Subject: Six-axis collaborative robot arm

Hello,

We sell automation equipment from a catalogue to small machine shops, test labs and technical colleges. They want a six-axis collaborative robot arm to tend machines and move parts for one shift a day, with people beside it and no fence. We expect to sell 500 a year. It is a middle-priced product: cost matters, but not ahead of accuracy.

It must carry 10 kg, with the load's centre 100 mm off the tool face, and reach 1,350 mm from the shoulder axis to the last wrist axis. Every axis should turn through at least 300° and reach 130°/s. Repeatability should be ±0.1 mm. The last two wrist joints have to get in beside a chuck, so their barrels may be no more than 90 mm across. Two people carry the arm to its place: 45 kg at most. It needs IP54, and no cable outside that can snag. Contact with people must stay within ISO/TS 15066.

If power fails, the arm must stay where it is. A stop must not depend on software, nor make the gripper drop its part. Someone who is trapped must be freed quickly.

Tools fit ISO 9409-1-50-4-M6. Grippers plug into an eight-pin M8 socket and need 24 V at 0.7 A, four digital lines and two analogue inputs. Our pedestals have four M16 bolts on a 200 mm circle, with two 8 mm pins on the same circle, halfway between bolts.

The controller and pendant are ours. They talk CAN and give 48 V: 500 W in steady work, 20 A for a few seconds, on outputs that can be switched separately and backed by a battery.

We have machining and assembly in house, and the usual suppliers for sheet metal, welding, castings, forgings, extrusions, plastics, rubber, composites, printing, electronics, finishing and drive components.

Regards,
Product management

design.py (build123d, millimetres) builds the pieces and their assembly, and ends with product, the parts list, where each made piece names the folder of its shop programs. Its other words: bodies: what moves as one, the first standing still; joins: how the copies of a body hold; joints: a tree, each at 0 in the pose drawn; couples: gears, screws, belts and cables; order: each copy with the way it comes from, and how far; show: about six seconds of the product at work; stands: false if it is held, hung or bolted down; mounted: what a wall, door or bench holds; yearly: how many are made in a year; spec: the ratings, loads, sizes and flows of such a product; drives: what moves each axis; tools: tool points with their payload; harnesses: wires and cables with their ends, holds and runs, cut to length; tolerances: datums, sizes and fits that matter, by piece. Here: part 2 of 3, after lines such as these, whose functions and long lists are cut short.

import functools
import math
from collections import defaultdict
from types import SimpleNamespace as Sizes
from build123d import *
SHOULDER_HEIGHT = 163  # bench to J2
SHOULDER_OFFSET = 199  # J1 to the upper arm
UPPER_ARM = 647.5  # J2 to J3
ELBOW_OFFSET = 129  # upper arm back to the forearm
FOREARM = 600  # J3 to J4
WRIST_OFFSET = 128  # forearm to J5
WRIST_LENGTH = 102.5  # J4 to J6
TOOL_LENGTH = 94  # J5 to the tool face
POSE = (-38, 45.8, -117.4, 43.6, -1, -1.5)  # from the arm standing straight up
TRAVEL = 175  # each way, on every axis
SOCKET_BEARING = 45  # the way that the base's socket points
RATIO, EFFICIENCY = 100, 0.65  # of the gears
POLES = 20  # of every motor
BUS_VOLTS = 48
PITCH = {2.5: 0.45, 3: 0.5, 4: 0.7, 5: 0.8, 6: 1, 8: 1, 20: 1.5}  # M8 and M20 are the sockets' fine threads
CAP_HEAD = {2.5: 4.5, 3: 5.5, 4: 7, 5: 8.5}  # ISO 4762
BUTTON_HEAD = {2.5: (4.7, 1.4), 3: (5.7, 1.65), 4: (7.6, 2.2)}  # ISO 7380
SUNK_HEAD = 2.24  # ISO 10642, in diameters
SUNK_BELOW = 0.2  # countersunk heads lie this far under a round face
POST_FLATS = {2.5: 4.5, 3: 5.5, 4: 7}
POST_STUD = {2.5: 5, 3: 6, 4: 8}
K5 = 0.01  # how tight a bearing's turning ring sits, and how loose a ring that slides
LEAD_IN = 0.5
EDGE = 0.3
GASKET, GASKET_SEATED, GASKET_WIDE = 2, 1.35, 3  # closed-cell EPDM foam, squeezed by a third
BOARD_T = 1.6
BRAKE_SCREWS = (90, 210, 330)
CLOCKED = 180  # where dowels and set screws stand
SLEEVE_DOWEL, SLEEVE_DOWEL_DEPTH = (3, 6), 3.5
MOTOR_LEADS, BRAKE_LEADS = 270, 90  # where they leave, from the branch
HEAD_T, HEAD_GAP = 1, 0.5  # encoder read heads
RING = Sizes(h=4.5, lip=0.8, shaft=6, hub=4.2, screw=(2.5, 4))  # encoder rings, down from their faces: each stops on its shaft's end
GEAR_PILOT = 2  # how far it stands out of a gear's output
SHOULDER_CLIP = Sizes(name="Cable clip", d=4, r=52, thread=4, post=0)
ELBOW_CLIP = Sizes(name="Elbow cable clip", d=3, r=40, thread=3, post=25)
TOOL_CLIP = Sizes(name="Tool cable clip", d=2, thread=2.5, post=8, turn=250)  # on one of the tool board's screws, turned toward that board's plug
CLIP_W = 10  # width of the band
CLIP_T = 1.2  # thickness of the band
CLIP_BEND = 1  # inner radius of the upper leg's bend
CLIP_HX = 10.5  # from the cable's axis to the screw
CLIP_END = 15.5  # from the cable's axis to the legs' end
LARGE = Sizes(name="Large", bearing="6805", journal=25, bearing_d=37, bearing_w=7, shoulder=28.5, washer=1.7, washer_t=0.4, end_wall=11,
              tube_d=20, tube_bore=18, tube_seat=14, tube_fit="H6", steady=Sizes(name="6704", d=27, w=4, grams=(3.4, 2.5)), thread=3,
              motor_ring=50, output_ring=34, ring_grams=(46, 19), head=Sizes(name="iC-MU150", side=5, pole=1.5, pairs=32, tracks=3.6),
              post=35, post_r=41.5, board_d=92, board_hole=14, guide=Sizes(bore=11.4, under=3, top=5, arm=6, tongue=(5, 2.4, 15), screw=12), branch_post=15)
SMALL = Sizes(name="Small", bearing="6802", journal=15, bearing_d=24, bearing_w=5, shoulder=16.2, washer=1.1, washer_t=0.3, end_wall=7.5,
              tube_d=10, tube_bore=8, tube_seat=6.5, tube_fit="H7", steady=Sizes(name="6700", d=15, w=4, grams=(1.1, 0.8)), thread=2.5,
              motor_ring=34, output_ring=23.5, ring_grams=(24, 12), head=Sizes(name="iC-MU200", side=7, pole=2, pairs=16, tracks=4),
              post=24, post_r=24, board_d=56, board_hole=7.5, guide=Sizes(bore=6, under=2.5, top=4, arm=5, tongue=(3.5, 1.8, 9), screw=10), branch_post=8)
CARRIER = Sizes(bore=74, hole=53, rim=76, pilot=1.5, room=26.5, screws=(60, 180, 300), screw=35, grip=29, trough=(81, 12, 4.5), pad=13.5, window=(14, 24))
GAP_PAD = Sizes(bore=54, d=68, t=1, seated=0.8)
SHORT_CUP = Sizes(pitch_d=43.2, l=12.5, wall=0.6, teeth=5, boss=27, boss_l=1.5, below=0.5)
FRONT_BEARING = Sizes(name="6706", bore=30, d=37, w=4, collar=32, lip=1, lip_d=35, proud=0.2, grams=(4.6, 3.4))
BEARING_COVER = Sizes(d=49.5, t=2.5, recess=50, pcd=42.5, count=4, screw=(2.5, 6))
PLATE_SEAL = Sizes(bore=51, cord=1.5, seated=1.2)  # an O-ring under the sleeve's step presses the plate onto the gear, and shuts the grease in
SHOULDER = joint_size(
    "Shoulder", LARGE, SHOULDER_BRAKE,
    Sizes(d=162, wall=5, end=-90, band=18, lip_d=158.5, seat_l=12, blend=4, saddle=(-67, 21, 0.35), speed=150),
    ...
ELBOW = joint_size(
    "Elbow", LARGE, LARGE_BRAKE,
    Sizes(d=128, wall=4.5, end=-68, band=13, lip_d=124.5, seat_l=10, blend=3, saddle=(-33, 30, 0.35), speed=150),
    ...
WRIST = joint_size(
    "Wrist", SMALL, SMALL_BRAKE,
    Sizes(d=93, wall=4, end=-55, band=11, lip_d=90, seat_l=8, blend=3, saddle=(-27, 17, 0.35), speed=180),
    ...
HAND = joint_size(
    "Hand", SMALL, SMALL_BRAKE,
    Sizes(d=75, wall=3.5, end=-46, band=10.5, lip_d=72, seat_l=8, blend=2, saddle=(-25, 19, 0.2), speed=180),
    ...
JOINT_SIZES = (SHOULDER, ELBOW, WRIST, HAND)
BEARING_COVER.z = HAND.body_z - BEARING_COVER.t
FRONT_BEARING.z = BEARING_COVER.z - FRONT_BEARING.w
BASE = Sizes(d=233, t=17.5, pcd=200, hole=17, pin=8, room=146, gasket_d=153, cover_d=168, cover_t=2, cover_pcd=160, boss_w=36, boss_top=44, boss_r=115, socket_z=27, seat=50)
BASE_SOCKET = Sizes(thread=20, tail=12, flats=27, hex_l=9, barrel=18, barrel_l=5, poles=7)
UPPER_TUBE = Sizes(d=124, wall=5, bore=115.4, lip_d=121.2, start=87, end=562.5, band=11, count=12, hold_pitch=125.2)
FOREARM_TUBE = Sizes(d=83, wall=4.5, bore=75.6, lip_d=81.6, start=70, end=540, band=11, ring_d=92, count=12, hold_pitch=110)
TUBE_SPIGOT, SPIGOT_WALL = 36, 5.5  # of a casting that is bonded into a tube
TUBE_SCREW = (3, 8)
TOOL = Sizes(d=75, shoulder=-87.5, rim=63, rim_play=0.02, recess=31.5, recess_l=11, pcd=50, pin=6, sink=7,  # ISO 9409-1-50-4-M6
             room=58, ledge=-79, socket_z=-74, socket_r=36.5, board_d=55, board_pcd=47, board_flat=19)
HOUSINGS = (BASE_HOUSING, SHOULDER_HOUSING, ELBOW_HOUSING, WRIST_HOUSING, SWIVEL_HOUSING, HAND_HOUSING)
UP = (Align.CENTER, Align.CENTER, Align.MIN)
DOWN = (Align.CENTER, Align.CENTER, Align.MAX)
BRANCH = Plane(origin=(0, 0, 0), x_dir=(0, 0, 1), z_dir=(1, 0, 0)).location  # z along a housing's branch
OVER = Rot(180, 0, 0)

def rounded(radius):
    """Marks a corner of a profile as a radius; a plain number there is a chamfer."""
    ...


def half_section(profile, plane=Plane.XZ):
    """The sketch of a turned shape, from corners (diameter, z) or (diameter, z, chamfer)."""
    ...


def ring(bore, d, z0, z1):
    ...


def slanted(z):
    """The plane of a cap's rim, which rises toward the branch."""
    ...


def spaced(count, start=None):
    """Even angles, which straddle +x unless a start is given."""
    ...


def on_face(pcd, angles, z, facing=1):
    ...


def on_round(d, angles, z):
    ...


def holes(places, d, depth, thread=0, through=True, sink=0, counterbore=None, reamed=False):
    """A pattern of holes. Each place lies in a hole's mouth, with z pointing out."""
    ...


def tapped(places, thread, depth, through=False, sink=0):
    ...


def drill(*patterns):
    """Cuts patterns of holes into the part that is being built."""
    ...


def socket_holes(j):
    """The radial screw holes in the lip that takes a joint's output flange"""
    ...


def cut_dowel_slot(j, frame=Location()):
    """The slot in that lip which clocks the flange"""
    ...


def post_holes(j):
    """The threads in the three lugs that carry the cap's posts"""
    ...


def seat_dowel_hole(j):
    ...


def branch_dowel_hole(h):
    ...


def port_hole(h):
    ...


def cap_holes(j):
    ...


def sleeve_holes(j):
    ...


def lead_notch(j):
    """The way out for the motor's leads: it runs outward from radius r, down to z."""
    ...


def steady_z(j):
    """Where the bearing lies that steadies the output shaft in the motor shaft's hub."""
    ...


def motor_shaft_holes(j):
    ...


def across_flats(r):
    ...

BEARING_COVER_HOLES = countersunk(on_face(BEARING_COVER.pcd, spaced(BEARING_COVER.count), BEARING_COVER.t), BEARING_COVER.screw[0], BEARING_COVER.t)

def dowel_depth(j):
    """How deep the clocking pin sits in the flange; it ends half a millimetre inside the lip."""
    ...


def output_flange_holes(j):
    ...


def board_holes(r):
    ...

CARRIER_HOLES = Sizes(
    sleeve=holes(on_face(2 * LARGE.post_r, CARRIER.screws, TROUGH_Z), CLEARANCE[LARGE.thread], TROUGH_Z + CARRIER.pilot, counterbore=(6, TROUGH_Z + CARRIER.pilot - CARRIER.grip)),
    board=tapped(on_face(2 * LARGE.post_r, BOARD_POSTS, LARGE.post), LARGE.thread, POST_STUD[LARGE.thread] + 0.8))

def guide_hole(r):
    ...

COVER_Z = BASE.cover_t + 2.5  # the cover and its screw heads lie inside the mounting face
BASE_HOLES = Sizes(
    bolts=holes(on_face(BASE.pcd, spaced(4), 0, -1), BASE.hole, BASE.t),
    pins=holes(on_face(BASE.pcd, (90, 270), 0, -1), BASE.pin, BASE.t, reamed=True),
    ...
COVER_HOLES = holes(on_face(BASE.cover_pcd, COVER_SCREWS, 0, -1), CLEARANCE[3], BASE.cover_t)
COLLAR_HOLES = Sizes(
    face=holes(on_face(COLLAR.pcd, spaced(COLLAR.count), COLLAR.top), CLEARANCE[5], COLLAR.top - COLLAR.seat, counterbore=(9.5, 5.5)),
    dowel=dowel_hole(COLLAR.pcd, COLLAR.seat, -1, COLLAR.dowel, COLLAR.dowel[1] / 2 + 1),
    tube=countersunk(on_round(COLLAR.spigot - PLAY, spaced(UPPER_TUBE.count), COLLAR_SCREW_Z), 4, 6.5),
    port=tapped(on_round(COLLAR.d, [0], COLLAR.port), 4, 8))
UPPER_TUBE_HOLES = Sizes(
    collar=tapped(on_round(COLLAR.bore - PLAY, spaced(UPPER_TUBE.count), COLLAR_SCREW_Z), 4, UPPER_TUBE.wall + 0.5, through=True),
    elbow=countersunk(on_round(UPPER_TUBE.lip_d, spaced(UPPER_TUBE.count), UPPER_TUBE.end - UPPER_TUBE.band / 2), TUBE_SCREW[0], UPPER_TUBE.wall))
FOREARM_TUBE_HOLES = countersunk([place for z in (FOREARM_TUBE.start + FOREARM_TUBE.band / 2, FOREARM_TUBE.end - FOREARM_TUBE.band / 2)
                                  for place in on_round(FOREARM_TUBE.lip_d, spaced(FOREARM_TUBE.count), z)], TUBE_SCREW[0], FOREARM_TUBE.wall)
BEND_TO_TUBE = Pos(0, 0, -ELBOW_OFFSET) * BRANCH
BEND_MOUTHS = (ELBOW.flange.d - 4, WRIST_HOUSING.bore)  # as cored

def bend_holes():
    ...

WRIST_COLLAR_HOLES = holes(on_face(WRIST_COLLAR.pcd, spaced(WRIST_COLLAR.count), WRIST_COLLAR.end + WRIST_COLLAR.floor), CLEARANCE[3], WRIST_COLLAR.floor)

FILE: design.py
def tool_flange_profile():
    j, t, face = HAND, TOOL, -TOOL_LENGTH
    return [(0, face + t.recess_l), (t.recess, face + t.recess_l), (t.recess, face, LEAD_IN), (t.rim - t.rim_play, face, LEAD_IN), (t.rim - t.rim_play, t.shoulder), (t.d, t.shoulder, 1.5),
            (t.d, j.band_z, EDGE), (j.lip_d, j.band_z), (j.lip_d, j.lip_z), (j.flange.d, j.lip_z, LEAD_IN), (j.flange.d, j.floor_z - 1.5), (t.room, j.floor_z - 1.5),
            (t.room, t.ledge), (t.board_pcd - 6, t.ledge), (t.board_pcd - 6, t.ledge - 1.5), (0, t.ledge - 1.5)]


TOOL_BOARD_SCREWS = (90, 180, 270)
TOOL_HOLES = Sizes(
    tool=tapped(on_face(TOOL.pcd, spaced(4), -TOOL_LENGTH, -1), 6, 9, sink=TOOL.sink),
    pin=holes(on_face(TOOL.pcd, [0], -TOOL_LENGTH, -1), TOOL.pin, 7, through=False, sink=TOOL.sink, reamed=True),
    board=tapped(on_face(TOOL.board_pcd, TOOL_BOARD_SCREWS, TOOL.ledge), 2.5, 5.2),
    socket=tapped(on_round(2 * TOOL.socket_r, [0], TOOL.socket_z), 8, TOOL.socket_r - TOOL.room / 2 + 1, through=True),
    lip=socket_holes(HAND))
TOOL_SOCKET_SEAT = 12


def make_tool_flange():
    with BuildPart() as flange:
        revolve(half_section(tool_flange_profile()), Axis.Z)
        with Locations(*TOOL_HOLES.socket.places):
            Cylinder(TOOL_SOCKET_SEAT / 2, 3, align=UP, mode=Mode.SUBTRACT)
        cut_dowel_slot(HAND)
        drill(*vars(TOOL_HOLES).values())
    return flange.part


TOOL_BOARD_HOLES = holes(on_face(TOOL.board_pcd, TOOL_BOARD_SCREWS, BOARD_T), 2.7, BOARD_T)


def make_tool_board():
    with BuildPart() as board:
        with BuildSketch():
            Circle(TOOL.board_d / 2)
            with Locations((TOOL.board_flat, 0)):
                Rectangle(TOOL.board_d, TOOL.board_d, align=(Align.MIN, Align.CENTER), mode=Mode.SUBTRACT)
        extrude(amount=BOARD_T)
        drill(TOOL_BOARD_HOLES)
    return board.part


# ---------------------------------------------------------------- bought units

def gear_threads(j):
    g = j.gear
    return Sizes(output=tapped(on_face(g.out_pcd, spaced(g.out_count), j.output_z, -1), g.out_thread, 2 * g.out_thread, through=True),
                 input=tapped(on_face(g.in_pcd, spaced(6), j.input_z), g.in_thread, j.motor.screw - j.motor.hub_l + 1.1, through=True))


def cup_rim_z(j):
    return j.gear_z + j.gear.depth - SHORT_CUP.below


def make_gear_case(j):
    """Circular spline and outer ring of the crossed roller bearing; on a closed gear also the input's cover with its bearing and seal."""
    g = j.gear
    nose, back, room = j.output_z + 1, j.gear_z + g.depth, j.gear_z - 2
    inside = [(g.in_d + 0.9, back), (g.in_d + 0.9, back - 4), (g.shaft + 0.9, back - 4), (g.shaft + 0.9, room), (g.out_d + 0.9, room)]
    if g.open:
        teeth_d, teeth_z = SHORT_CUP.pitch_d + 0.4, cup_rim_z(j) - SHORT_CUP.teeth
        inside = [(teeth_d, back), (teeth_d, teeth_z), (g.out_d + 0.9, teeth_z)]
    with BuildPart() as case:
        revolve(half_section([(g.out_d + 0.9, nose), (g.body, nose, 0.8), (g.body, j.gear_z - g.flange_t), (g.d, j.gear_z - g.flange_t), (g.d, j.gear_z), (g.body - 0.03, j.gear_z),
                              (g.body - 0.03, back, 0.8), *inside]), Axis.Z)
        drill(holes(on_face(g.pcd, spaced(g.count), j.gear_z), g.thread + 0.5, g.flange_t))
    return case.part


def make_gear_output(j):
    """Flexspline boss and inner ring of the crossed roller bearing; an open gear also shows its cup."""
    g, c, pilot = j.gear, SHORT_CUP, j.gear.shaft + 8 - 0.03
    inside = [(g.out_d, j.gear_z - 2.3), (g.shaft + 0.9, j.gear_z - 2.3)]
    if g.open:
        rim, bore = cup_rim_z(j), c.pitch_d - 2 * c.wall
        boss_z, floor = rim - c.l, rim - c.l + c.boss_l
        inside = [(g.out_d, boss_z), (c.boss, boss_z), (c.boss, floor), (c.pitch_d, floor), (c.pitch_d, rim), (bore, rim), (bore, floor + c.wall), (g.shaft + 0.9, floor + c.wall)]
    with BuildPart() as output:
        revolve(half_section([(g.shaft + 0.9, j.output_z - GEAR_PILOT), (pilot, j.output_z - GEAR_PILOT, EDGE), (pilot, j.output_z), (g.out_d, j.output_z, LEAD_IN),
                              *inside]), Axis.Z)
        drill(gear_threads(j).output)
    return output.part


def make_wave_generator(j):
    """The gear's hollow input shaft; an open gear also shows its cam and flexible bearing, as one disc."""
    g, c, f, step = j.gear, SHORT_CUP, FRONT_BEARING, j.input_z - j.gear.stub - 3.6
    middle = [(g.shaft, step), (g.in_d - 0.03, step)]
    if g.open:
        rim, cam_d = cup_rim_z(j), c.pitch_d - 2 * c.wall - 0.2
        middle = [(g.shaft, rim - c.teeth), (cam_d, rim - c.teeth), (cam_d, rim), (f.collar, rim), (f.collar, f.z), (g.in_d - 0.03, f.z)]
    with BuildPart() as shaft:
        revolve(half_section([(g.bore, j.output_z), (g.shaft, j.output_z), *middle, (g.in_d - 0.03, j.input_z, EDGE), (g.bore, j.input_z)]), Axis.Z)
        drill(gear_threads(j).input)
    return shaft.part


def make_stator(j):
    m = j.motor
    z0, z1, outer, inner = j.stack_z, j.stack_z + m.stack, m.d - 2 * m.rim, m.gap_d + 2.6
    with BuildPart() as stator:
        revolve(half_section([(inner, z0 - m.coil, 1), (outer, z0 - m.coil, 1), (outer, z0), (m.d, z0), (m.d, z1, EDGE), (outer, z1), (outer, z1 + m.coil, EDGE), (inner, z1 + m.coil, 1),
                              (inner, z1), (m.gap_d, z1), (m.gap_d, z0), (inner, z0)]), Axis.Z)
        with Locations(*on_face(m.gap_d, spaced(m.slots), z0)):  # slot mouths
            Box(2.4, 1.2, m.stack, align=UP, mode=Mode.SUBTRACT)
    return stator.part


def make_rotor(j):
    m = j.motor
    with BuildPart() as rotor:
        revolve(half_section([(m.bore, j.rotor_z, EDGE), *ring(m.bore, m.gap_d - 1.2, j.rotor_z, j.rotor_z + m.stack + 4)[1:]]), Axis.Z)
        with Locations(*on_face(m.gap_d - 1.2, spaced(POLES), j.rotor_z)):  # between the magnets
            Box(4, 0.5, m.stack + 4, align=UP, mode=Mode.SUBTRACT)
    return rotor.part


def make_bearing_ring(bore, d, w, outer):
    land, pitch_d, groove = bore + 0.32 * (d - bore), (d + bore) / 2, 0.3
    with BuildPart() as bearing:
        race = ring(land + 0.2, d, 0, w) if outer else ring(bore, land, 0, w)
        revolve(half_section([(*corner, EDGE) for corner in race]), Axis.Z)
        with Locations((0, 0, w / 2)):
            Torus(pitch_d / 2, (pitch_d - land) / 2 + groove - 0.02 * outer, mode=Mode.ADD if outer else Mode.SUBTRACT)
    return bearing.part


def make_wave_washer(r):
    wave = (r.washer + 0.2 - r.washer_t) / 2
    with BuildPart() as washer:
        rims = [Edge.make_spline([(d / 2 * math.cos(a), d / 2 * math.sin(a), wave * (1 + math.cos(3 * a)) - 0.1) for a in map(math.radians, spaced(36, 0))], periodic=True)
                for d in (0.83 * r.bearing_d, r.bearing_d - 0.6)]
        extrude(Face.make_surface_from_curves(*rims), amount=r.washer_t, dir=(0, 0, 1))
    return washer.part


def make_o_ring(seal):
    with BuildPart() as o_ring:
        Torus((seal.bore + seal.cord) / 2, seal.cord / 2)
    return o_ring.part


def make_brake_body(b):
    """Friction plate, armature, springs and coil."""
    r, room = b.rear, b.pcd - 5
    with BuildPart() as body:
        revolve(half_section([(r.journal + 2, 0), (b.d, 0), (b.d, b.l, LEAD_IN), (r.journal + 6, b.l), (r.journal + 6, 4.7), (room, 4.7), (room, 1.5), (r.journal + 2, 1.5)]), Axis.Z)
        revolve(half_section(ring(b.d - 1, b.d, 1.5, 4.7)), Axis.Z, mode=Mode.SUBTRACT)
        drill(holes(on_face(b.pcd, BRAKE_SCREWS, b.l), r.thread + 0.2, b.l))
    return body.part


def make_brake_disc(b):
    r = b.rear
    with BuildPart() as disc:
        revolve(half_section([(0, 1.6), (b.pcd - 6, 1.6), (b.pcd - 6, 4.6), (r.journal + 5, 4.6), (r.journal + 5, 9), (0, 9)]), Axis.Z)
        with BuildSketch():
            Circle(r.journal / 2 - 0.07)
            Rectangle(across_flats(r) + 0.06, r.journal, mode=Mode.INTERSECT)
        extrude(amount=9, mode=Mode.SUBTRACT)
    return disc.part


def ring_screws(r):
    """The set screws of both encoder rings, whose faces lie on z = 0: the diameter that each bears on, and its thread."""
    hub_d = r.journal + 7
    return Sizes(motor=Sizes(on=across_flats(r), hub_d=hub_d, hole=tapped(on_round(hub_d, [CLOCKED], -RING.shaft - RING.hub / 2), RING.screw[0], 4, through=True)),
                 output=Sizes(on=r.tube_d - K5, hub_d=r.output_ring,
                              hole=tapped(on_round(r.output_ring, [CLOCKED], -(RING.h + RING.lip) / 2), RING.screw[0], (r.output_ring - r.tube_d) / 2 + 0.5, through=True)))


def make_motor_ring(r):
    bore, hub_d, foot, well = r.journal - 0.18, ring_screws(r).motor.hub_d, -RING.shaft - RING.hub, -RING.h - 0.5
    with BuildPart() as motor_ring:
        revolve(half_section([(bore, foot), (hub_d, foot), (hub_d, -RING.shaft), (r.motor_ring, -RING.shaft), (r.motor_ring, 0), (r.output_ring + 2, 0),
                              (r.output_ring + 2, well), (r.tube_d + 1, well), (r.tube_d + 1, -RING.shaft), (bore, -RING.shaft)]), Axis.Z)
        key_way = holes(on_round(r.motor_ring, [CLOCKED], -(RING.h + RING.lip) / 2), 3, (r.motor_ring - r.output_ring) / 2)  # to the output ring's screw
        drill(ring_screws(r).motor.hole, key_way)
    return motor_ring.part


def make_output_ring(r):
    with BuildPart() as output_ring:
        revolve(half_section([(r.tube_d, -RING.h), (r.output_ring, -RING.h), (r.output_ring, 0), (r.tube_bore, 0, EDGE), (r.tube_bore, -RING.lip), (r.tube_d, -RING.lip)]), Axis.Z)
        drill(ring_screws(r).output.hole)
    return output_ring.part


def head_radius(r):
    """The output's read head lies midway between the master track, whose size its poles set, and the nonius track inside it."""
    return round(r.head.pairs * r.head.pole / math.pi - r.head.tracks / 2, 1)


def make_read_head(r):
    with BuildPart() as head:
        Box(r.head.side, r.head.side, HEAD_T, align=DOWN)
    return head.part


def make_clip_band(clip):
    r, b = clip.d / 2 + CLIP_T / 2, CLIP_BEND + CLIP_T / 2  # to the middle of the band: the loop, the upper leg's bend
    zl, zu = r + CLIP_T / 2, 1.5 * CLIP_T + 0.2
    fall = math.asin((zl - zu - b) / (r + b))
    xb = (r + b) * math.cos(fall)
    deg = math.degrees(fall)
    with BuildPart() as band:
        with BuildLine(Plane.XZ) as path:
            Line((CLIP_END, CLIP_T / 2), (0, CLIP_T / 2))
            CenterArc((0, zl), r, -90, -270 - deg)
            CenterArc((xb, zu + b), b, 180 - deg, 90 + deg)
            Line((xb, zu), (CLIP_END, zu))
        with BuildSketch(Plane(origin=(CLIP_END, 0, CLIP_T / 2), x_dir=(0, 1, 0), z_dir=(-1, 0, 0))):
            Rectangle(CLIP_W, CLIP_T)
        sweep(path=path.line)
        with Locations((CLIP_HX, 0)):
            Cylinder(clip.thread / 2 + 0.2, 10, mode=Mode.SUBTRACT)
        fillet(band.edges().filter_by(Axis.Z).group_by(Axis.X)[-1], 0.4 * CLIP_W)  # the legs' rounded ends
    return band.part


# ---------------------------------------------------------------- sockets and fasteners

def make_base_socket():
    s = BASE_SOCKET
    with BuildPart() as socket:
        with BuildSketch():
            RegularPolygon(s.flats / 2, 6, major_radius=False, rotation=30)
        extrude(amount=s.hex_l)
        Cylinder(s.thread / 2, s.tail, align=DOWN)
        Cylinder(s.barrel / 2, s.hex_l + s.barrel_l, align=UP)
        with Locations((0, 0, s.hex_l + s.barrel_l)):  # the contacts
            Cylinder(s.barrel / 2 - 1.5, 8, align=DOWN, mode=Mode.SUBTRACT)
        with Locations(*on_face(s.barrel / 2, spaced(s.poles), s.hex_l + s.barrel_l - 1)):
            Cylinder(1, 7, align=DOWN)
    return socket.part


def make_tool_socket():
    with BuildPart() as socket:
        revolve(half_section([(0, -8), (8, -8), (8, 0), (10.5, 0), (10.5, 3), (8, 3), (8, 10), (5.6, 10), (5.6, 4), (0, 4)]), Axis.Z)
        with Locations(Pos(0, 0, 4), *on_face(3.4, spaced(7), 4)):
            Cylinder(0.3, 5, align=UP)
    return socket.part


def make_socket_cap():
    with BuildPart() as cap:
        revolve(half_section([(8, 4), (13, 4, 1), (13, 12.5, 1), (0, 12.5), (0, 10), (8, 10)]), Axis.Z)
    return cap.part


def make_screw(standard, thread, length):
    with BuildPart() as screw:
        if standard == "ISO4762":
            top, head = thread, [(thread, 0), (CAP_HEAD[thread], 0), (CAP_HEAD[thread], thread, 0.1 * thread)]
        elif standard == "ISO7380":
            d, top = BUTTON_HEAD[thread]
            head = [(thread, 0), (d, 0), (d, top, rounded(0.85 * top))]
        elif standard == "ISO4026":
            top, head = 0, [(thread, 0)]
        else:
            top, head = 0, [(thread, (1 - SUNK_HEAD) * thread / 2), (SUNK_HEAD * thread, 0)]
        revolve(half_section([(0, -length), (thread, -length), *head, (0, top)]), Axis.Z)
        with BuildSketch(Plane.XY.offset(top)):
            RegularPolygon((0.4 if standard == "ISO4762" else 0.31) * thread, 6, major_radius=False)
        extrude(amount=-0.42 * thread, mode=Mode.SUBTRACT)
    return screw.part


def make_post(thread, length):
    with BuildPart() as post:
        with BuildSketch():
            RegularPolygon(POST_FLATS[thread] / 2, 6, major_radius=False, rotation=30)
        extrude(amount=length)
        Cylinder(thread / 2, POST_STUD[thread], align=DOWN)
        with Locations((0, 0, length)):
            Hole(thread / 2, 2.5 * thread)
    return post.part


def make_dowel(d, length):
    with BuildPart() as dowel:
        Cylinder(d / 2, length, align=UP)
        chamfer(dowel.edges().filter_by(GeomType.CIRCLE), d / 10)
    return dowel.part


# ---------------------------------------------------------------- where everything stands

def turned_by(angle):
    return Rot(0, 0, angle)


# For each axis, CASE is the frame of its housing and OUTPUT that of its output flange.
BASE_AT = turned_by(SOCKET_BEARING)
CASE, OUTPUT = {}, {}
OUTPUT[1] = BASE_AT * Pos(0, 0, SHOULDER_HEIGHT)
CASE[1] = OUTPUT[1] * turned_by(POSE[0] - SOCKET_BEARING)
OUTPUT[2] = CASE[1] * BRANCH * Pos(0, 0, SHOULDER_OFFSET)
CASE[2] = OUTPUT[2] * turned_by(-POSE[1])
CASE[3] = CASE[2] * Pos(UPPER_ARM, 0, 0) * turned_by(180)
OUTPUT[3] = CASE[3] * turned_by(180 - POSE[2])
CASE[4] = OUTPUT[3] * Pos(FOREARM, 0, -ELBOW_OFFSET) * Rot(0, 180, 0)
OUTPUT[4] = CASE[4] * turned_by(POSE[3])
CASE[5] = OUTPUT[4] * Pos(0, 0, -WRIST_OFFSET) * BRANCH
OUTPUT[5] = CASE[5] * turned_by(90 - POSE[4])
CASE[6] = OUTPUT[5] * Pos(0, 0, -WRIST_LENGTH) * BRANCH
OUTPUT[6] = CASE[6] * turned_by(180 + POSE[5])
UPPER_ARM_AT, FOREARM_AT = CASE[2] * BRANCH, OUTPUT[3] * BEND_TO_TUBE
LINKS = ("base", "shoulder", "upper arm", "forearm", "wrist 1", "wrist 2", "tool")

# What stands on the drive boards, as (radius, angle)
LARGE.parts = Sizes(motor_head=(22, 90), output_head=(head_radius(LARGE), 90), branch_power=(36.5, 30), branch_bus=(36, 335), shaft_power=(36.5, 205), shaft_bus=(36, 177),
                    fused_power=(37.5, 148), motor=(36.5, MOTOR_LEADS), brake=(37.5, BRAKE_LEADS))
SMALL.parts = Sizes(motor_head=(15, 0), output_head=(head_radius(SMALL), 90), branch_power=(19.5, 26), branch_bus=(21.5, 332), shaft_bus=(22, 166),
                    fused_power=(19.5, 204), motor=(19.5, MOTOR_LEADS), brake=(19.5, BRAKE_LEADS))
TOOL_PLUGS = Sizes(arm=(-17, -9), socket=(-6, 13))  # x, y on the tool board; both open toward the socket
TOOL_FEED = ("LOGIC", "GND", "CANH", "CANL")  # the pins of the tool board's plug
TOOL_LINES = ("GND", "+24V", "IO2", "IO3", "IO0", "AI1", "IO1", "AI0")  # the tool socket's pins

places, bodies, joins, pieces = defaultdict(list), {link: [] for link in LINKS}, [], {}


def point(frame, *xyz):
    return [round(v, 3) for v in (frame * Pos(*xyz)).position]


def way(frame, *xyz):
    return [round(v, 6) for v in (frame * Pos(*xyz)).position - frame.position]


def put(piece, place, body):
    """Places one more copy of a piece, and gives its name."""
    places[piece].append(place)
    bodies.setdefault(body, []).append(f"{piece}-{len(places[piece])}")
    return bodies[body][-1]


def step(copies, frame, side=1, travel=40):
    """A step of assembly along a frame's z."""
    return {"put": [copies] if isinstance(copies, str) else copies, "from": way(frame, 0, 0, side), "travel": travel}


def group(name, first, *steps):
    return {"group": name, "steps": [{"put": [first] if isinstance(first, str) else first}, *steps]}


def stretch_on(band, seat):
    joins.append([band, seat, "press"])  # an endless band, rolled over the screws and held by its stretch
    return {"put": [band], "in_place": "opened"}


def screws(standard, thread, length, frame, seats, body, below=0):
    """Places a pattern of screws, and gives their steps: one for all that come the same way."""
    name = f"{dict(ISO4762='Cap', ISO7380='Button', ISO10642='Countersunk', ISO4026='Set')[standard]} screw M{thread}x{length}"
    pieces[name] = {"bought": f"{standard} M{thread}x{length}", "finish": "stainless steel" if standard == "ISO7380" else "blackened steel"}
    seats = [frame * seat * Pos(0, 0, -below) for seat in seats]
    steps = [step(put(name, seat, body), seat, travel=length + 5) for seat in seats]
    if all(math.dist(s["from"], steps[0]["from"]) < 1e-3 for s in steps):
        return [{**steps[0], "put": [s["put"][0] for s in steps], "travel": 150}]
    return steps


def sunk_screws(thread, length, frame, pattern, body):
    return screws("ISO10642", thread, length, frame, pattern.places, body, SUNK_BELOW)


def thread_of(d, z0, z1, male=False, place=Location()):
    return {"male": male, "d": d, "pitch": PITCH[d], "from": point(place, 0, 0, z0), "to": point(place, 0, 0, z1)}


def threads_of(pattern):
    return [thread_of(pattern.thread, 0, -pattern.depth, place=place) for place in pattern.places]


def post(thread, length, place, body):
    name = f"Post M{thread}x{length}"
    pieces[name] = {"bought": f"male-female hexagon standoff M{thread} x {length} + {POST_STUD[thread]}, {POST_FLATS[thread]} across flats, brass", "material": "brass", "finish": "brass",
                    "grams": round(0.0073 * POST_FLATS[thread] ** 2 * length, 1), "threads": [thread_of(thread, 0, -POST_STUD[thread], True), thread_of(thread, length, length - 2.5 * thread)]}
    return put(name, place, body)


def press_dowel(size, frame, depth, into, body):
    """Places a dowel `depth` deep in the hole at this frame, and gives its step."""
    name = "Dowel {}x{}".format(*size)
    pieces[name] = {"bought": "ISO2338 {}x{}".format(*size)}
    dowel = put(name, frame * Pos(0, 0, -depth), body)
    joins.append([dowel, into, "press"])
    return step(dowel, frame, travel=30)


joints, couples, drives, fitted = [], [], [], {}

def build_joint(n):
    """Places the pieces of axis n, and gives the steps that build it as a group."""
    h = HOUSINGS[n - 1]
    j, r, case, output = h.joint, h.joint.rear, CASE[n], OUTPUT[n]
    fixed, driven = (LINKS[n], LINKS[n - 1]) if n <= 2 else (LINKS[n - 1], LINKS[n])  # J1 and J2 ride on the link that they move
    spinning, back, top = f"J{n} rotor", case * Pos(0, 0, j.back_z), case * Pos(0, 0, j.board_z)
    flange_holes = output_flange_holes(j)

    def own(piece, body, frame=case):
        return put(f"{j.name} {piece}", frame, body)

    def shared(piece, body, z):
        return put(f"{r.name} {piece}", case * Pos(0, 0, z), body)

    def set_screw(screw, body):
        return screws("ISO4026", *RING.screw, case * Pos(0, 0, j.ring_z), screw.hole.places, body, (screw.hub_d - screw.on) / 2 - RING.screw[1])

    housing, sleeve, stator = put(h.name, case, fixed), own("motor sleeve", fixed), own("stator", fixed)
    gear = [own("gear case", fixed), own("gear output", driven, output), own("wave generator", spinning)]
    shaft, rotor = own("motor shaft", spinning), own("rotor", spinning)
    bearing = [shared("bearing outer ring", fixed, j.bearing_z), shared("bearing inner ring", spinning, j.bearing_z)]
    steady = [shared("steady bearing outer ring", spinning, steady_z(j)), shared("steady bearing inner ring", driven, steady_z(j))]
    washer = shared("wave washer", fixed, j.bearing_z + r.bearing_w)
    flange, tube = own("output flange", driven, output), own("output shaft", driven, output)
    brake = [put(f"{j.brake.name} brake {part}", back, body) for part, body in (("body", fixed), ("disc", spinning))]
    motor_ring, output_ring = shared("motor encoder ring", spinning, j.ring_z), shared("output encoder ring", driven, j.ring_z)
    board, guide = shared("drive board", fixed, j.board_z), shared("cable guide", fixed, j.board_z + BOARD_T)
    head = put(f"{r.name} read head", top * on_face(2 * r.parts.output_head[0], r.parts.output_head[1:], 0)[0], fixed)
    branch_post = post(r.thread, r.branch_post, top * board_holes(r).places[0], fixed)  # holds the board, and takes a cable tie
    cap_posts = [post(j.cap.thread, length, case * seat, fixed) for length, seat in zip(j.cap.posts, post_holes(j).places)]
    joins.extend([[stator, sleeve, "glue"], [rotor, shaft, "glue"], [steady[0], shaft, "press"], [bearing[1], shaft, "press"], [tube, flange, "press"], [head, board, "solder"]])

    dowels = [press_dowel(SLEEVE_DOWEL, case * seat_dowel_hole(j).places[0], SLEEVE_DOWEL_DEPTH, housing, fixed)]
    if h.kind == "face":
        dowels.append(press_dowel(h.mate.dowel, case * branch_dowel_hole(h).places[0], branch_dowel_hole(h).depth, housing, fixed))
    front_bearing, plate_seal = [], []
    if j.gear.open:
        rings = [own(f"front bearing {part} ring", body, case * Pos(0, 0, FRONT_BEARING.z)) for part, body in (("outer", fixed), ("inner", spinning))]
        cover = case * Pos(0, 0, BEARING_COVER.z)
        front_bearing = [step(rings, case, -1), step(own("bearing plate", fixed), case, -1), step(own("bearing cover", fixed, cover), case, 1, 80),
                         *sunk_screws(*BEARING_COVER.screw, cover, BEARING_COVER_HOLES, fixed)]
        plate_seal = [step(own("O-ring", fixed, case * Pos(0, 0, j.body_z - PLATE_SEAL.seated / 2)), case, -1)]
        joins.append([rings[1], shaft, "press"])
    if r is LARGE:
        carrier, pad = put("Drive carrier", back, fixed), put("Thermal gap pad", top * Pos(0, 0, -GAP_PAD.seated), fixed)
        joins.append([pad, carrier, "glue"])  # by its self-adhesive side
        under_board = [step(carrier, case, 1, 100), *screws("ISO4762", r.thread, CARRIER.screw, back, CARRIER_HOLES.sleeve.places, fixed, CARRIER_HOLES.sleeve.counterbore[1]),
                       step(pad, case, 1, 80)]
    else:
        under_board = [step([post(r.thread, r.post, case * seat, fixed) for seat in sleeve_holes(j).drive.places], case, 1, 100)]

    # No axis has a stop: the controller limits the travel, and keeps the links off each other and off the bench.
    axis = way(case, 0, 0, (1, -1, -1, 1, -1, 1)[n - 1])
    joints.append({"name": f"J{n}", "type": "hinge", "on": LINKS[n - 1], "moves": LINKS[n], "at": point(case, 0, 0, j.gear_z - 10), "axis": axis,
                   "range": [round(-TRAVEL - POSE[n - 1], 1), round(TRAVEL - POSE[n - 1], 1)]})
    joints.append({"name": f"J{n} motor", "type": "hinge", "on": fixed, "moves": spinning, "at": point(case, 0, 0, j.bearing_z), "axis": axis})
    couples.append({"follows": f"J{n} motor", "drive": f"J{n}", "ratio": RATIO if n <= 2 else -RATIO, "between": [gear[2], gear[0] if n <= 2 else gear[1]], "unit": True})
    # Stretched level with the payload, J2 holds up to 275 N m of its 281 and J3 118 of its 140; their motors give 364 and 156. The next size of gear is wider than either housing.
    # With the payload's centre 100 mm off the tool face, J4 holds 23 N m of its 32 and J5 19.5 of its 27; at 150 mm they hold 28 and 24.4.
    rated = min(j.gear.average, math.floor(j.motor.nm * RATIO * EFFICIENCY))
    drives.append({"joint": f"J{n}", "by": [stator, rotor], "rated": rated, "peak": j.gear.peak, "speed": j.speed, "brake": True})
    fitted[n] = Sizes(housing=housing, stator=stator, brake=brake[0], board=board, guide=guide, branch_post=branch_post, clip=None, fixed=fixed, driven=driven)

    # The rear bearing covers the shaft's screws, and so follows them: a tube presses its inner ring to the shoulder, while a mandrel backs the gear's hollow input shaft.
    # Its outer ring then slides into the sleeve, onto the wave washer, which grease keeps in its seat, as it does the O-ring.
    return [group(f"J{n} motor", sleeve, step(washer, case, -1, 120), step(stator, case, -1, 120), *plate_seal),
            group(f"J{n} shaft", shaft, step(rotor, case, 1, 100), step(steady, case, -1, 60), *front_bearing),
            group(f"J{n} gear", gear, step(f"@J{n} shaft", case), *screws("ISO4762", j.gear.in_thread, j.motor.screw, case, motor_shaft_holes(j).places, spinning),
                  step(bearing, case, 1, 60)),
            group(f"J{n} output", flange, step(tube, case)),
            group(f"J{n} board", board, step(head, case, -1)),
            group(f"J{n}", housing, *dowels, step(f"@J{n} motor", case, -1, 130), step(f"@J{n} gear", case, -1, 160),
                  *screws("ISO4762", j.gear.thread, j.gear.screw, case, sleeve_holes(j).flange.places, fixed, -j.gear.flange_t),
                  step(f"@J{n} output", case, -1, 180), *screws("ISO4762", j.gear.out_thread, j.flange.out_screw, output, flange_holes.gear.places, driven),
                  step(own("sliding ring", driven, output), case, -1, 60), press_dowel(j.flange.dowel, output * flange_holes.dowel.places[0], dowel_depth(j), flange, driven),
                  step(brake, case, 1, 100), *screws("ISO4762", r.thread, j.brake.screw, case, sleeve_holes(j).brake.places, fixed, -j.brake.l),
                  step(motor_ring, case, 1, 80), *set_screw(ring_screws(r).motor, spinning), step(output_ring, case, 1, 80), *set_screw(ring_screws(r).output, driven),
                  *under_board, step(f"@J{n} board", case, 1, 80), *screws("ISO7380", r.thread, 6, top, board_holes(r).places[2:], fixed), step(branch_post, case),
                  step(guide, case), *screws("ISO7380", r.thread, r.guide.screw, top * Pos(0, 0, BOARD_T), guide_hole(r).places, fixed), step(cap_posts, case, 1, 80))]


def fit_clip(n):
    """The clip that holds the trunk where it leaves the output of axis n."""
    j, body = HOUSINGS[n - 1].joint, fitted[n].driven
    clip, seat = j.flange.clip, OUTPUT[n] * output_flange_holes(j).clip.places[0]
    fitted[n].clip_post = post(clip.thread, clip.post, seat, body) if clip.post else None
    under = [step(fitted[n].clip_post, seat)] if clip.post else []
    fitted[n].clip = put(clip.name, OUTPUT[n] * Pos(clip.r, 0, j.floor_z - clip.post) * turned_by(90) * OVER, body)
    return [*under, step(fitted[n].clip, seat, 1, 80), *screws("ISO7380", clip.thread, 8, seat, [Pos(0, 0, clip.post)], body, -2 * CLIP_T - 0.2)]


def fit_tool_clip():
    """The clip that holds the trunk on the turning side of J6, before its plug. It is closed on the bench; the trunk's other end is then threaded up the shaft."""
    clip, seat = TOOL_CLIP, tool_board_at * TOOL_BOARD_HOLES.places[-1]
    under = post(clip.thread, clip.post, seat, "tool")
    fitted[6].clip = put(clip.name, tool_clip_at, "tool")
    return [step(under, seat), step(fitted[6].clip, seat), *screws("ISO7380", clip.thread, 8, seat, [Pos(0, 0, clip.post)], "tool", -2 * CLIP_T - 0.2)]


def couple_joint(n, link_piece):
    """The radial screws that hold a link on the output of axis n, and the band over them."""
    j, body = HOUSINGS[n - 1].joint, fitted[n].driven
    return [*sunk_screws(j.flange.thread, j.flange.screw, OUTPUT[n], socket_holes(j), body), stretch_on(put(f"{j.name} band", OUTPUT[n], body), link_piece)]


def close_joint(n):
    h, j, body = HOUSINGS[n - 1], HOUSINGS[n - 1].joint, fitted[n].fixed
    plug = screws("ISO7380", h.port[0], 6, CASE[n], port_hole(h).places, body) if h.port else []
    return [*plug, step(put(f"{j.name} gasket", CASE[n] * slanted(j.rim_z).location, body), CASE[n], 1, 70), step(put(f"{j.name} cap", CASE[n], body), CASE[n], 1, 80),
            *screws("ISO7380", j.cap.thread, 10 if j.rear is LARGE else 6, CASE[n], cap_holes(j).places, body)]


# Cap screws are class 12.9 and countersunk screws 10.9; all of these, and the posts, are set with medium thread locker
order = [s for n in CASE for s in build_joint(n)]
base_socket_at, tool_socket_at = BASE_AT * BASE_HOLES.socket.places[0], OUTPUT[6] * TOOL_HOLES.socket.places[0]
cover_at, tool_board_at = BASE_AT * Pos(0, 0, COVER_Z - BASE.cover_t), OUTPUT[6] * Pos(0, 0, TOOL.ledge)
tool_clip_at = tool_board_at * Pos(TOOL_BOARD_HOLES.places[-1].position) * turned_by(TOOL_CLIP.turn) * Pos(-CLIP_HX, 0, TOOL_CLIP.post)
order += [
    group("foot", put("Base", BASE_AT, "base"), step(put("Base socket", base_socket_at, "base"), base_socket_at), step("@J1", OUTPUT[1]), *couple_joint(1, "Base-1"), *fit_clip(1),
          *screws("ISO7380", 4, 8, BASE_AT, BASE_HOLES.earth.places, "base", -0.8),
          step(put("Base gasket", BASE_AT * Pos(0, 0, COVER_Z + GASKET_SEATED - GASKET), "base"), cover_at, -1),
          step(put("Base cover", cover_at, "base"), cover_at, -1), *screws("ISO7380", 3, 8, cover_at, COVER_HOLES.places, "base")),
    {"put": ["@foot"]},
    group("shoulder", "@J2", *fit_clip(2)),
    step("@shoulder", OUTPUT[2]), *couple_joint(2, fitted[1].housing),
    group("upper arm", put("Shoulder collar", UPPER_ARM_AT, "upper arm"), step(put("Upper arm tube", UPPER_ARM_AT, "upper arm"), UPPER_ARM_AT),
          *sunk_screws(4, 10, UPPER_ARM_AT, COLLAR_HOLES.tube, "upper arm"), *screws("ISO7380", 4, 6, UPPER_ARM_AT, COLLAR_HOLES.port.places, "upper arm")),
    step("@upper arm", UPPER_ARM_AT), *screws("ISO4762", 5, 20, UPPER_ARM_AT, COLLAR_HOLES.face.places, "upper arm", COLLAR_HOLES.face.counterbore[1]),
    step("@J3", UPPER_ARM_AT), *fit_clip(3), *sunk_screws(*TUBE_SCREW, UPPER_ARM_AT, UPPER_TUBE_HOLES.elbow, "upper arm"),
    stretch_on(put("Upper arm band", UPPER_ARM_AT, "upper arm"), "Upper arm tube-1"),
    group("forearm", put("Forearm tube", FOREARM_AT, "forearm"), step(put("Forearm bend", OUTPUT[3], "forearm"), FOREARM_AT, -1),
          *screws("ISO7380", 3, 6, OUTPUT[3], bend_holes().port.places, "forearm"), step("@J4", FOREARM_AT), *sunk_screws(*TUBE_SCREW, FOREARM_AT, FOREARM_TUBE_HOLES, "forearm"),
          *(stretch_on(put("Forearm band", FOREARM_AT * Pos(0, 0, z), "forearm"), "Forearm tube-1") for z in (FOREARM_TUBE.start, FOREARM_TUBE.end - FOREARM_TUBE.band))),
    step("@forearm", OUTPUT[3], -1), *couple_joint(3, "Forearm bend-1"),
    group("wrist", "@J5", step(put("Wrist collar", OUTPUT[4], "wrist 1"), OUTPUT[4]), *screws("ISO4762", 3, 10, OUTPUT[4], WRIST_COLLAR_HOLES.places, "wrist 1")),
    step("@wrist", OUTPUT[4], -1), *couple_joint(4, "Wrist collar-1"),
    step("@J6", OUTPUT[5], -1), *couple_joint(5, fitted[6].housing),
    group("tool end", put("Tool flange", OUTPUT[6], "tool"), step(put("Tool board", tool_board_at, "tool"), tool_board_at),
          *screws("ISO7380", 2.5, 6, tool_board_at, TOOL_BOARD_HOLES.places[:-1], "tool"), *fit_tool_clip(),
          step(put("Tool socket", tool_socket_at, "tool"), tool_socket_at), step(put("Socket cap", tool_socket_at, "tool"), tool_socket_at)),
    step("@tool end", OUTPUT[6], -1), *couple_joint(6, "Tool flange-1"),
    *(s for n in CASE for s in close_joint(n))]
# Both seats of each tube end are coated with epoxy before they slide together; the screws clock the joint, and clamp it while it cures
joins += [["Upper arm tube-1", "Shoulder collar-1", "glue"], ["Upper arm tube-1", fitted[3].housing, "glue"],
          ["Forearm tube-1", "Forearm bend-1", "glue"], ["Forearm tube-1", fitted[4].housing, "glue"]]

# ---------------------------------------------------------------- wiring
# +48V  feeds the bridges only, from the controller's supply through its contactor, its 15 A fuse and the base socket: 500 W (10.5 A) at work, and 20 A for seconds.
#       It goes from drive board to drive board, through the hollow output shaft of every joint but J6: in AWG14 as far as J3, which fuses it onward at 8 A; J4 and J5 do so at 4 A.
#       The controller's chopper and resistor lie on the arm's side of the contactor, and take the braking energy from 54 V on.
# LOGIC  48 V on a wire of its own, taken ahead of the contactor and limited to 1 A in the controller, 0.65 A: each board's +5V and +3V3 (0.2 A), and the tool board's +24V (0.8 A).
# BRAKES  48 V on a wire of its own, through the safety relay and limited to 1 A, 0.85 A: the six brake coils and the six gate drivers. The motors can feed neither this line nor LOGIC.
# Each motor hangs on the three half bridges of its joint's board (terminal J3), each brake on that board's switch Q7 (plug J6).
# Both encoders of a joint are read by chips on the underside of its board, and need no cable. CAN is a twisted pair from the socket to the tool board.
# The stop button, on the pendant, drops the controller's safety relay, which cuts +48V and BRAKES: bridges and gate drivers die, and springs close the brakes, without firmware.
# LOGIC and GND are never switched: through a stop the gripper keeps its 24 V and its outputs, and the encoders and CAN stay alive.
# To free someone, the controller's release button feeds LOGIC and BRAKES alone, from its supply or a battery, and lets go one chosen brake while it is held.
#       If the controller is dead, a battery box does the same through the base socket. The joint's board shorts its motor's windings while the joint sinks.
# The trunk is tied with every axis at the middle of its travel. It crosses each joint as loose fine-stranded PTFE wires, without braid or jacket, so that each twists by itself:
# 920 degrees a metre in J1 and J2, where AWG14 bears 1430; 1070 in J3 (AWG18: 2020); 1410 in J4 (AWG20: 2550); 1620 in J5 and J6 (AWG22: 2990, AWG26: 3950).
# It has a braid only in the two tubes, where it lies still. Each section that twists can be renewed by taking off a cap and undoing that joint's radial screws.

GAUGE_D = {12: 2.9, 14: 2.4, 18: 1.7, 20: 1.35, 22: 1.15, 26: 0.87}  # PTFE wire, by its AWG
BRAID, BRAIDED = 0.6, (3, 4)  # what it adds to a bundle, and the sections that reach a branch in it
LINES = {"LOGIC": ("orange", 0.65), "BRAKES": ("blue", 0.85), "CANH": ("twisted pair yellow", 0.05), "CANL": ("twisted pair green", 0.05)}  # AWG26, in the order of the plugs' pins
TRUNK = {1: (14, 10.5), 2: (14, 8), 3: (14, 5), 4: (18, 3), 5: (20, 2), 6: (22, 1.3), 7: (26, 0.5)}  # AWG and amps into each board; 7 is the tool's
LARGE.lean, SMALL.lean = 0, 22  # of the trunk at each board's post, so that it clears the board's edge
TRUNK_LENGTHS = {"J1": 265, "J2": 265, "J3": 220, "J4": 190, "J5": 158, "J6": 158, "base": 65, "earth": 85, "J1 power": 70, "J1 bus": 80,
                 "to J2": 147, "to J3": 150, "elbow turn": 42, "elbow plug": 18, "from J3": 174, "from the bend": 53, "to J4": 140, "tool plug": 21, "tool socket": 34}
# From the elbow's clip the wires turn back to a tie on its post, and end in a plug pair that lies over the flange;
# the forearm's lead loops on from it through (radius, angle, z) of J3's output.
ELBOW_PLUGS = Sizes(by="Mini-Fit 2x3", tie=18, turn=155, lean=30, reach=(25, 0, 8), loop=((36, 135, -108), (34, 200, -120), (28, 290, -ELBOW_OFFSET)))
HOLDS = ("first hold", "second hold", "third hold", "last hold")  # in each tube
LARGE.leads, LARGE.loop_r, LARGE.loop_h = Sizes(shaft_power=90, shaft_bus=60, branch_power=52, branch_bus=43), 55, 26
SMALL.leads, SMALL.loop_r, SMALL.loop_h = Sizes(shaft_power=52, shaft_bus=33, branch_power=30, branch_bus=26), 32, 14


def bundle_d(section):
    return 1.2 * math.sqrt(2 * GAUGE_D[TRUNK[section][0]] ** 2 * (section < 7) + len(LINES) * GAUGE_D[26] ** 2)


elbow_tie_at = (OUTPUT[3] * Pos(ELBOW_CLIP.r, CLIP_HX, ELBOW.floor_z - ELBOW_PLUGS.tie) * turned_by(ELBOW_PLUGS.turn)
                * Pos(0, -(POST_FLATS[ELBOW_CLIP.thread] + bundle_d(4)) / 2 - 0.5, 0))


def over_board(n, radius, angle, height):
    return point(CASE[n] * turned_by(angle), radius, 0, HOUSINGS[n - 1].joint.board_z + BOARD_T + height)


def braided(*via):
    return {"via": list(via), "cover": "braid"}


def stuck_in(copy, frame, tube):
    """The trunk is taped to a tube's wall on the bench, while both ends are open."""
    return {name: {"by": "tape", "on": copy, "after": copy, "along": way(frame, 0, 0, 1),
                   "at": point(frame, 0, tube.d / 2 - tube.wall - 3, (tube.start + tube.end) / 2 + (k - 1.5) * tube.hold_pitch)} for k, name in enumerate(HOLDS)}


def along_tube(tube):
    return [item for name in HOLDS for item in (name, tube.hold_pitch)][:-1]


def board_ends(n, name, terminal, plug):
    """The terminal and the plug on which the trunk ends at the board of axis n."""
    power, bus = f"{name} power", f"{name} bus"
    return Sizes(power=power, bus=bus, fused=terminal == "J2", pins={"+48V": f"{power}.1", "GND": f"{power}.2", **{net: f"{bus}.{k}" for k, net in enumerate(LINES, 1)}},
                 ends={power: {"board": fitted[n].board, "ref": terminal}, bus: {"board": fitted[n].board, "ref": plug, "keyed": "by the reach of its leads"}})


def shaft_side(n, section):
    """Where the trunk leaves the board of axis n for its output shaft, and its way down that shaft."""
    j, axis, side = HOUSINGS[n - 1].joint, way(CASE[n], 0, 0, 1), board_ends(n, "shaft", "J7" if n <= 2 else "J2", "J5")
    r, (_, power), (bus_r, bus) = j.rear, j.rear.parts.fused_power if side.fused else j.rear.parts.shaft_power, j.rear.parts.shaft_bus
    tie = over_board(n, (r.guide.bore - bundle_d(section)) / 2, 0, (r.guide.top + r.guide.tongue[2]) / 2)
    side.holds = {"shaft tie": {"tie": fitted[n].guide, "at": tie, "along": axis}}
    side.runs = [[side.power, r.leads.shaft_power, over_board(n, r.loop_r, power, r.loop_h / 2), over_board(n, 0.7 * r.loop_r, power, r.loop_h),
                  over_board(n, 0.2 * r.loop_r, power, r.loop_h), "shaft tie"],
                 [side.bus, r.leads.shaft_bus, over_board(n, 0.4 * bus_r, bus, r.loop_h), "shaft tie"]]
    side.way = ["shaft tie", TRUNK_LENGTHS[f"J{n}"], point(CASE[n], 0, 0, j.board_z - 12), point(CASE[n], 0, 0, j.mouth_z)]
    if r is SMALL:  # the plug's housing is wider than the shaft's guide
        side.ends[side.bus]["fitted_in_place"] = True
    if clip := j.flange.clip:
        side.holds["clip"] = {"by": fitted[n].clip, "after": fitted[n].clip, "along": way(OUTPUT[n], 1, 0, 0),
                              "at": point(OUTPUT[n], clip.r, 0, j.floor_z - clip.post - CLIP_T - clip.d / 2)}
        side.way += [point(OUTPUT[n], 14, 0, j.mouth_z - 13), "clip"]
    return side


def branch_side(n, section):
    """Where the trunk leaves the board of axis n for the housing's branch."""
    j, hold, side = HOUSINGS[n - 1].joint, f"J{n} branch tie", board_ends(n, f"J{n} branch", "J1", "J4")
    r, (_, power), (bus_r, bus) = j.rear, j.rear.parts.branch_power, j.rear.parts.branch_bus
    across = bundle_d(section) + BRAID * (section in BRAIDED)
    tie = over_board(n, r.post_r + (POST_FLATS[r.thread] + across) / 2 + 0.3, 0, 0.6 * r.branch_post)
    side.holds = {hold: {"tie": fitted[n].branch_post, "at": tie, "along": way(CASE[n] * Rot(0, -r.lean, 0), 0, 0, 1)}}
    side.runs = [[side.power, r.leads.branch_power, over_board(n, r.loop_r, power, r.loop_h / 2), over_board(n, 0.93 * r.loop_r, power / 2, 0.9 * r.loop_h), hold],
                 [side.bus, r.leads.branch_bus, over_board(n, (bus_r + r.post_r) / 2 + 2, bus / 2 + 180, 0.9 * r.loop_h), hold]]
    side.way = [point(CASE[n], j.sleeve.motor_d / 2 + 6, 0, j.back_z - 2 + 10 * (r is LARGE)), over_board(n, r.board_d / 2 + across / 2 + 1, 0, -4), hold]
    return side


def trunk(name, section, after, a, b, *runs):
    """One section, in fine-stranded wire for torsion. CAN's two wires are twisted together, a turn in 20 mm."""
    gauge, amps = TRUNK[section]
    lines = {"+48V": (gauge, "red", amps), "GND": (gauge, "black", amps), **{net: (26, *line) for net, line in LINES.items()}}
    return {"name": name, "after": after, "ends": {**a.ends, **b.ends}, "holds": {**a.holds, **b.holds}, "runs": [*a.runs, *runs, *b.runs],
            "wires": [["FUSED>" * (a.fused and net == "+48V") + net, a.pins[net], b.pins[net], f"AWG{size} PTFE flex {colour}", load]
                      for net, (size, colour, load) in lines.items() if net in b.pins]}


def single_end(name, nets, **end):
    return Sizes(power=name, bus=name, fused=False, pins={net: f"{name}.{k}" for k, net in enumerate(nets, 1)}, ends={name: end}, holds={}, runs=[])


def base_harness():
    socket = single_end("socket", ("+48V", "GND", "CANH", "CANL", "PE", "LOGIC", "BRAKES"), on="Base socket-1", by="lead",
                        at=point(base_socket_at, 0, 0, -BASE_SOCKET.tail), out=way(base_socket_at, 0, 0, -1),
                        pins={str(k): point(base_socket_at * place, 0, 0, 0) for k, place in enumerate(on_face(6, spaced(BASE_SOCKET.poles), -BASE_SOCKET.tail), 1)})
    joint, earth = shaft_side(1, 1), BASE_AT * BASE_HOLES.earth.places[0]
    harness = trunk("Base", 1, "@J1", socket, joint, joint.way, ["clip", TRUNK_LENGTHS["base"], point(BASE_AT, BASE.room / 2 - 6, 0, BASE.socket_z + 12), "socket"],
                    ["socket", TRUNK_LENGTHS["earth"], point(BASE_AT, BASE.room / 2 - 8, 4, BASE.socket_z - 4), point(earth, -24, 14, 0), "earth"])
    harness["ends"]["earth"] = {"on": "Base-1", "by": "ring M4", "at": point(earth, 0, 0, 0), "out": way(earth, -0.6, 0.8, 0), "row": way(earth, 0, 0, 1)}
    harness["wires"].append(["PE", socket.pins["PE"], "earth.1", "AWG14 PTFE green-yellow"])
    return harness


def shoulder_harness():
    """J2's clip lies next to J1's board, and takes the place of a tie there."""
    start, joint, over_clip = branch_side(1, 2), shaft_side(2, 2), point(OUTPUT[2], SHOULDER_CLIP.r + 16, 0, SHOULDER.floor_z - 14)
    start.holds, start.runs = {}, [[start.power, TRUNK_LENGTHS["J1 power"], over_clip, "clip"], [start.bus, TRUNK_LENGTHS["J1 bus"], over_clip, "clip"]]
    return trunk("Shoulder", 2, "@shoulder", start, joint, joint.way)


def upper_arm_harness():
    start, end = branch_side(2, 3), branch_side(3, 3)
    start.holds.update(stuck_in("Upper arm tube-1", UPPER_ARM_AT, UPPER_TUBE))
    return trunk("Upper arm", 3, "@J3", start, end, braided("first hold", TRUNK_LENGTHS["to J2"], *start.way), braided(*along_tube(UPPER_TUBE), TRUNK_LENGTHS["to J3"], *end.way))


def elbow_plug(side, mate):
    """One half of the latching pair at which the forearm parts from the elbow."""
    return single_end("elbow plug", ("+48V", "GND", *LINES), by=ELBOW_PLUGS.by, mates=f"{mate}.elbow plug", body="forearm",
                      at=point(elbow_tie_at, *ELBOW_PLUGS.reach), out=way(elbow_tie_at, side, 0, 0), row=way(elbow_tie_at, 0, 1, 0))


def elbow_harness():
    """What twists in J3 is a short section of its own: it is threaded, clipped and tied before the forearm comes."""
    start = shaft_side(3, 4)
    start.holds["plug tie"] = {"tie": fitted[3].clip_post, "after": fitted[3].clip, "at": point(elbow_tie_at, 0, 0, 0),
                               "along": way(elbow_tie_at * Rot(0, ELBOW_PLUGS.lean, 0), 0, 0, 1)}
    return trunk("Elbow", 4, "@J3", start, elbow_plug(-1, "Forearm"), start.way,
                 ["clip", TRUNK_LENGTHS["elbow turn"], point(elbow_tie_at, -14, 2, -9), "plug tie", TRUNK_LENGTHS["elbow plug"], "elbow plug"])


def forearm_harness():
    """Its lead is plugged with the forearm held 80 mm off, and then lies in a loop in the bend; its tape there is reached through the bend's mouth."""
    start, end = elbow_plug(1, "Elbow"), branch_side(4, 4)
    start.holds = {"bend hold": {"by": "tape", "on": "Forearm bend-1", "after": "Forearm bend-1", "along": way(FOREARM_AT, 0, 0, 1),
                                 "at": point(FOREARM_AT, 0, BEND_MOUTHS[1] / 2 - 3, FOREARM_TUBE.start + TUBE_SPIGOT / 2)},
                   **stuck_in("Forearm tube-1", FOREARM_AT, FOREARM_TUBE)}
    loop = [point(OUTPUT[3] * turned_by(angle), radius, 0, z) for radius, angle, z in ELBOW_PLUGS.loop]
    return trunk("Forearm", 4, "@forearm", start, end, braided("elbow plug", TRUNK_LENGTHS["from J3"], *loop, "bend hold", TRUNK_LENGTHS["from the bend"],
                                                               *along_tube(FOREARM_TUBE), TRUNK_LENGTHS["to J4"], *end.way))


def wrist_harness(name, n, after):
    start, end = shaft_side(n, n + 1), branch_side(n + 1, n + 1)
    return trunk(name, n + 1, after, start, end, [*start.way, *end.way])


def tool_harnesses():
    start, board = shaft_side(6, 7), single_end("tool board", TOOL_FEED, board="Tool board-1", ref="J1", after="Tool board-1")
    socket = {"on": "Tool socket-1", "by": "lead", "at": point(tool_socket_at, 0, 0, -8), "out": way(tool_socket_at, 0, 0, -1),
              "pins": {str(k): point(tool_socket_at * place, 0, 0, 0) for k, place in enumerate(on_face(3.4, spaced(8), -8), 1)}}
    colours = ("white", "brown", "green", "yellow", "grey", "pink", "blue", "red")
    start.holds["clip"] = {"by": fitted[6].clip, "after": fitted[6].clip, "at": point(tool_clip_at, 0, 0, CLIP_T + TOOL_CLIP.d / 2), "along": way(tool_clip_at, 0, -1, 0)}
    loop = [point(tool_board_at, 7, 1, 6), point(tool_board_at, 17, -8, 8)]
    return [trunk("Wrist 3", 7, "@tool end", start, board, [*start.way, *loop, "clip", TRUNK_LENGTHS["tool plug"], "tool board"]),
            {"name": "Tool socket", "after": "Tool socket-1", "ends": {"socket": socket, "board": {"board": "Tool board-1", "ref": "J2", "fitted_in_place": True}},
             "runs": [["socket", TRUNK_LENGTHS["tool socket"], "board"]],
             "wires": [[net, f"board.{k}", f"socket.{k}", f"AWG26 PTFE {colour}", 0.8 if k <= 2 else 0.1] for k, (net, colour) in enumerate(zip(TOOL_LINES, colours), 1)]}]


def motor_and_brake_leads(n):
    j, case, board = HOUSINGS[n - 1].joint, CASE[n], fitted[n].board
    loop_r, at_motor, at_brake = max(j.rear.loop_r, j.sleeve.motor_d / 2 + 7 * (j.rear is LARGE)), case * turned_by(MOTOR_LEADS), case * turned_by(BRAKE_LEADS)
    motor = {"on": fitted[n].stator, "by": "lead", "at": point(at_motor, lead_notch(j).lead_r, 0, j.coil_z), "out": way(case, 0, 0, 1), "row": way(at_motor, 0, 1, 0),
             "pitch": GAUGE_D[j.motor.gauge] + 0.2}
    brake = {"on": fitted[n].brake, "by": "lead", "at": point(at_brake, j.brake.d / 2, 0, j.back_z + j.brake.l - 3), "out": way(at_brake, 1, 0, 0), "row": way(at_brake, 0, 1, 0), "pitch": 1}
    return [{"name": f"J{n} motor", "after": f"@J{n} board", "ends": {"motor": motor, "board": {"board": board, "ref": "J3"}},
             "runs": [["motor", j.motor.leads, over_board(n, loop_r, MOTOR_LEADS, -5), "board"]],
             "wires": [[net, f"board.{k}", f"motor.{k}", f"AWG{j.motor.gauge} PTFE {colour}", j.motor.amps] for k, (net, colour) in enumerate(zip("UVW", ("brown", "black", "grey")), 1)]},
            {"name": f"J{n} brake", "after": f"@J{n} board", "ends": {"brake": brake, "board": {"board": board, "ref": "J6"}},
             "runs": [["brake", j.brake.leads, over_board(n, loop_r, BRAKE_LEADS, -6), "board"]],
             "wires": [[net, f"board.{k}", f"brake.{k}", "AWG26 PTFE blue", round(j.brake.watts / BUS_VOLTS, 2)] for k, net in enumerate(("BRAKES", "COIL"), 1)]}]


harnesses = [base_harness(), shoulder_harness(), upper_arm_harness(), elbow_harness(), forearm_harness(), wrist_harness("Wrist 1", 4, "@wrist"), wrist_harness("Wrist 2", 5, "@J6"),
             *tool_harnesses(), *(leads for n in CASE for leads in motor_and_brake_leads(n))]

# ---------------------------------------------------------------- what each piece is


def made(name, material, finish):
    pieces[name] = {"folder": name.lower().replace(" ", "_"), "material": material, "finish": finish}


def bought(name, what, material, finish, grams, **more):
    pieces[name] = {"bought": what, "material": material, "finish": finish, "grams": grams, **more}


WHITE, BLUE, GREY = "#f3f3f3 paint", "#1560c8 plastic", "#a2a2a2 rubber"
for name in ("Base", "Forearm bend", *(h.name for h in HOUSINGS)):
    made(name, "aluminium A356", WHITE)
for name in ("Shoulder collar", "Upper arm tube", "Forearm tube", "Wrist collar"):
    made(name, "aluminium 6061-T6", WHITE)
for name in ("Base cover", "Hand bearing cover"):
    made(name, "aluminium 5052-H32", "aluminium")
made("Base gasket", "foam", "black foam")
for name in ("Tool flange", "Drive carrier", "Hand bearing plate"):
    made(name, "aluminium 6061-T6", "aluminium")
made("Thermal gap pad", "silicone", GREY)  # ceramic-filled sheet, 3 W/m K
made("Tool board", "FR4", "green")
made("Upper arm band", "silicone", GREY)
made("Forearm band", "silicone", "#f3f3f3 rubber")
for j in JOINT_SIZES:
    g, m = j.gear, j.motor
    made(f"{j.name} cap", "PC-ABS", BLUE)
    made(f"{j.name} gasket", "foam", "black foam")
    made(f"{j.name} band", "silicone", "#f3f3f3 rubber" if j is WRIST else GREY)
    made(f"{j.name} sliding ring", "acetal (POM)", "white plastic")
    made(f"{j.name} motor sleeve", "aluminium 6061-T6", "aluminium")
    made(f"{j.name} motor shaft", "steel C45", "blackened steel")
    made(f"{j.name} output flange", "aluminium 7075-T6", "aluminium")
    made(f"{j.name} output shaft", "stainless steel 304", "stainless steel")
    unit = (f"strain wave reducer, {'short-cup open' if g.open else 'high-torque closed'} hollow unit {g.size} with crossed roller bearing, {RATIO} to 1, "
            f"{g.rated} N m at 2000 rpm, average up to {g.average} N m, peak {g.peak} N m, bore {g.bore}")
    bought(f"{j.name} gear case", unit, "alloy steel", "grey steel", g.grams[0])
    bought(f"{j.name} gear output", unit, "bearing steel", "bright steel", g.grams[1], threads=threads_of(gear_threads(j).output))
    bought(f"{j.name} wave generator", unit, "alloy steel", "bright steel", g.grams[2], threads=threads_of(gear_threads(j).input))
    unit = f"frameless torque motor {m.d} x {m.stack}, bore {m.bore}, {m.nm} N m, {BUS_VOLTS} V, {m.amps} A, {m.rpm} rpm"
    bought(f"{j.name} stator", unit, "laminated silicon steel, potted copper", "copper", m.grams[0])
    bought(f"{j.name} rotor", unit, "steel ring with neodymium magnets", "nickel", m.grams[1])

for part, grams in zip(("outer", "inner"), FRONT_BEARING.grams):
    bought(f"Hand front bearing {part} ring", f"ball bearing {FRONT_BEARING.name} 2RS, {FRONT_BEARING.bore} x {FRONT_BEARING.d} x {FRONT_BEARING.w}, 1.1 kN", "bearing steel", "bright steel", grams)
pieces["Hand O-ring"] = {"bought": f"ORING {PLATE_SEAL.bore}x{PLATE_SEAL.cord}", "material": "rubber NBR"}
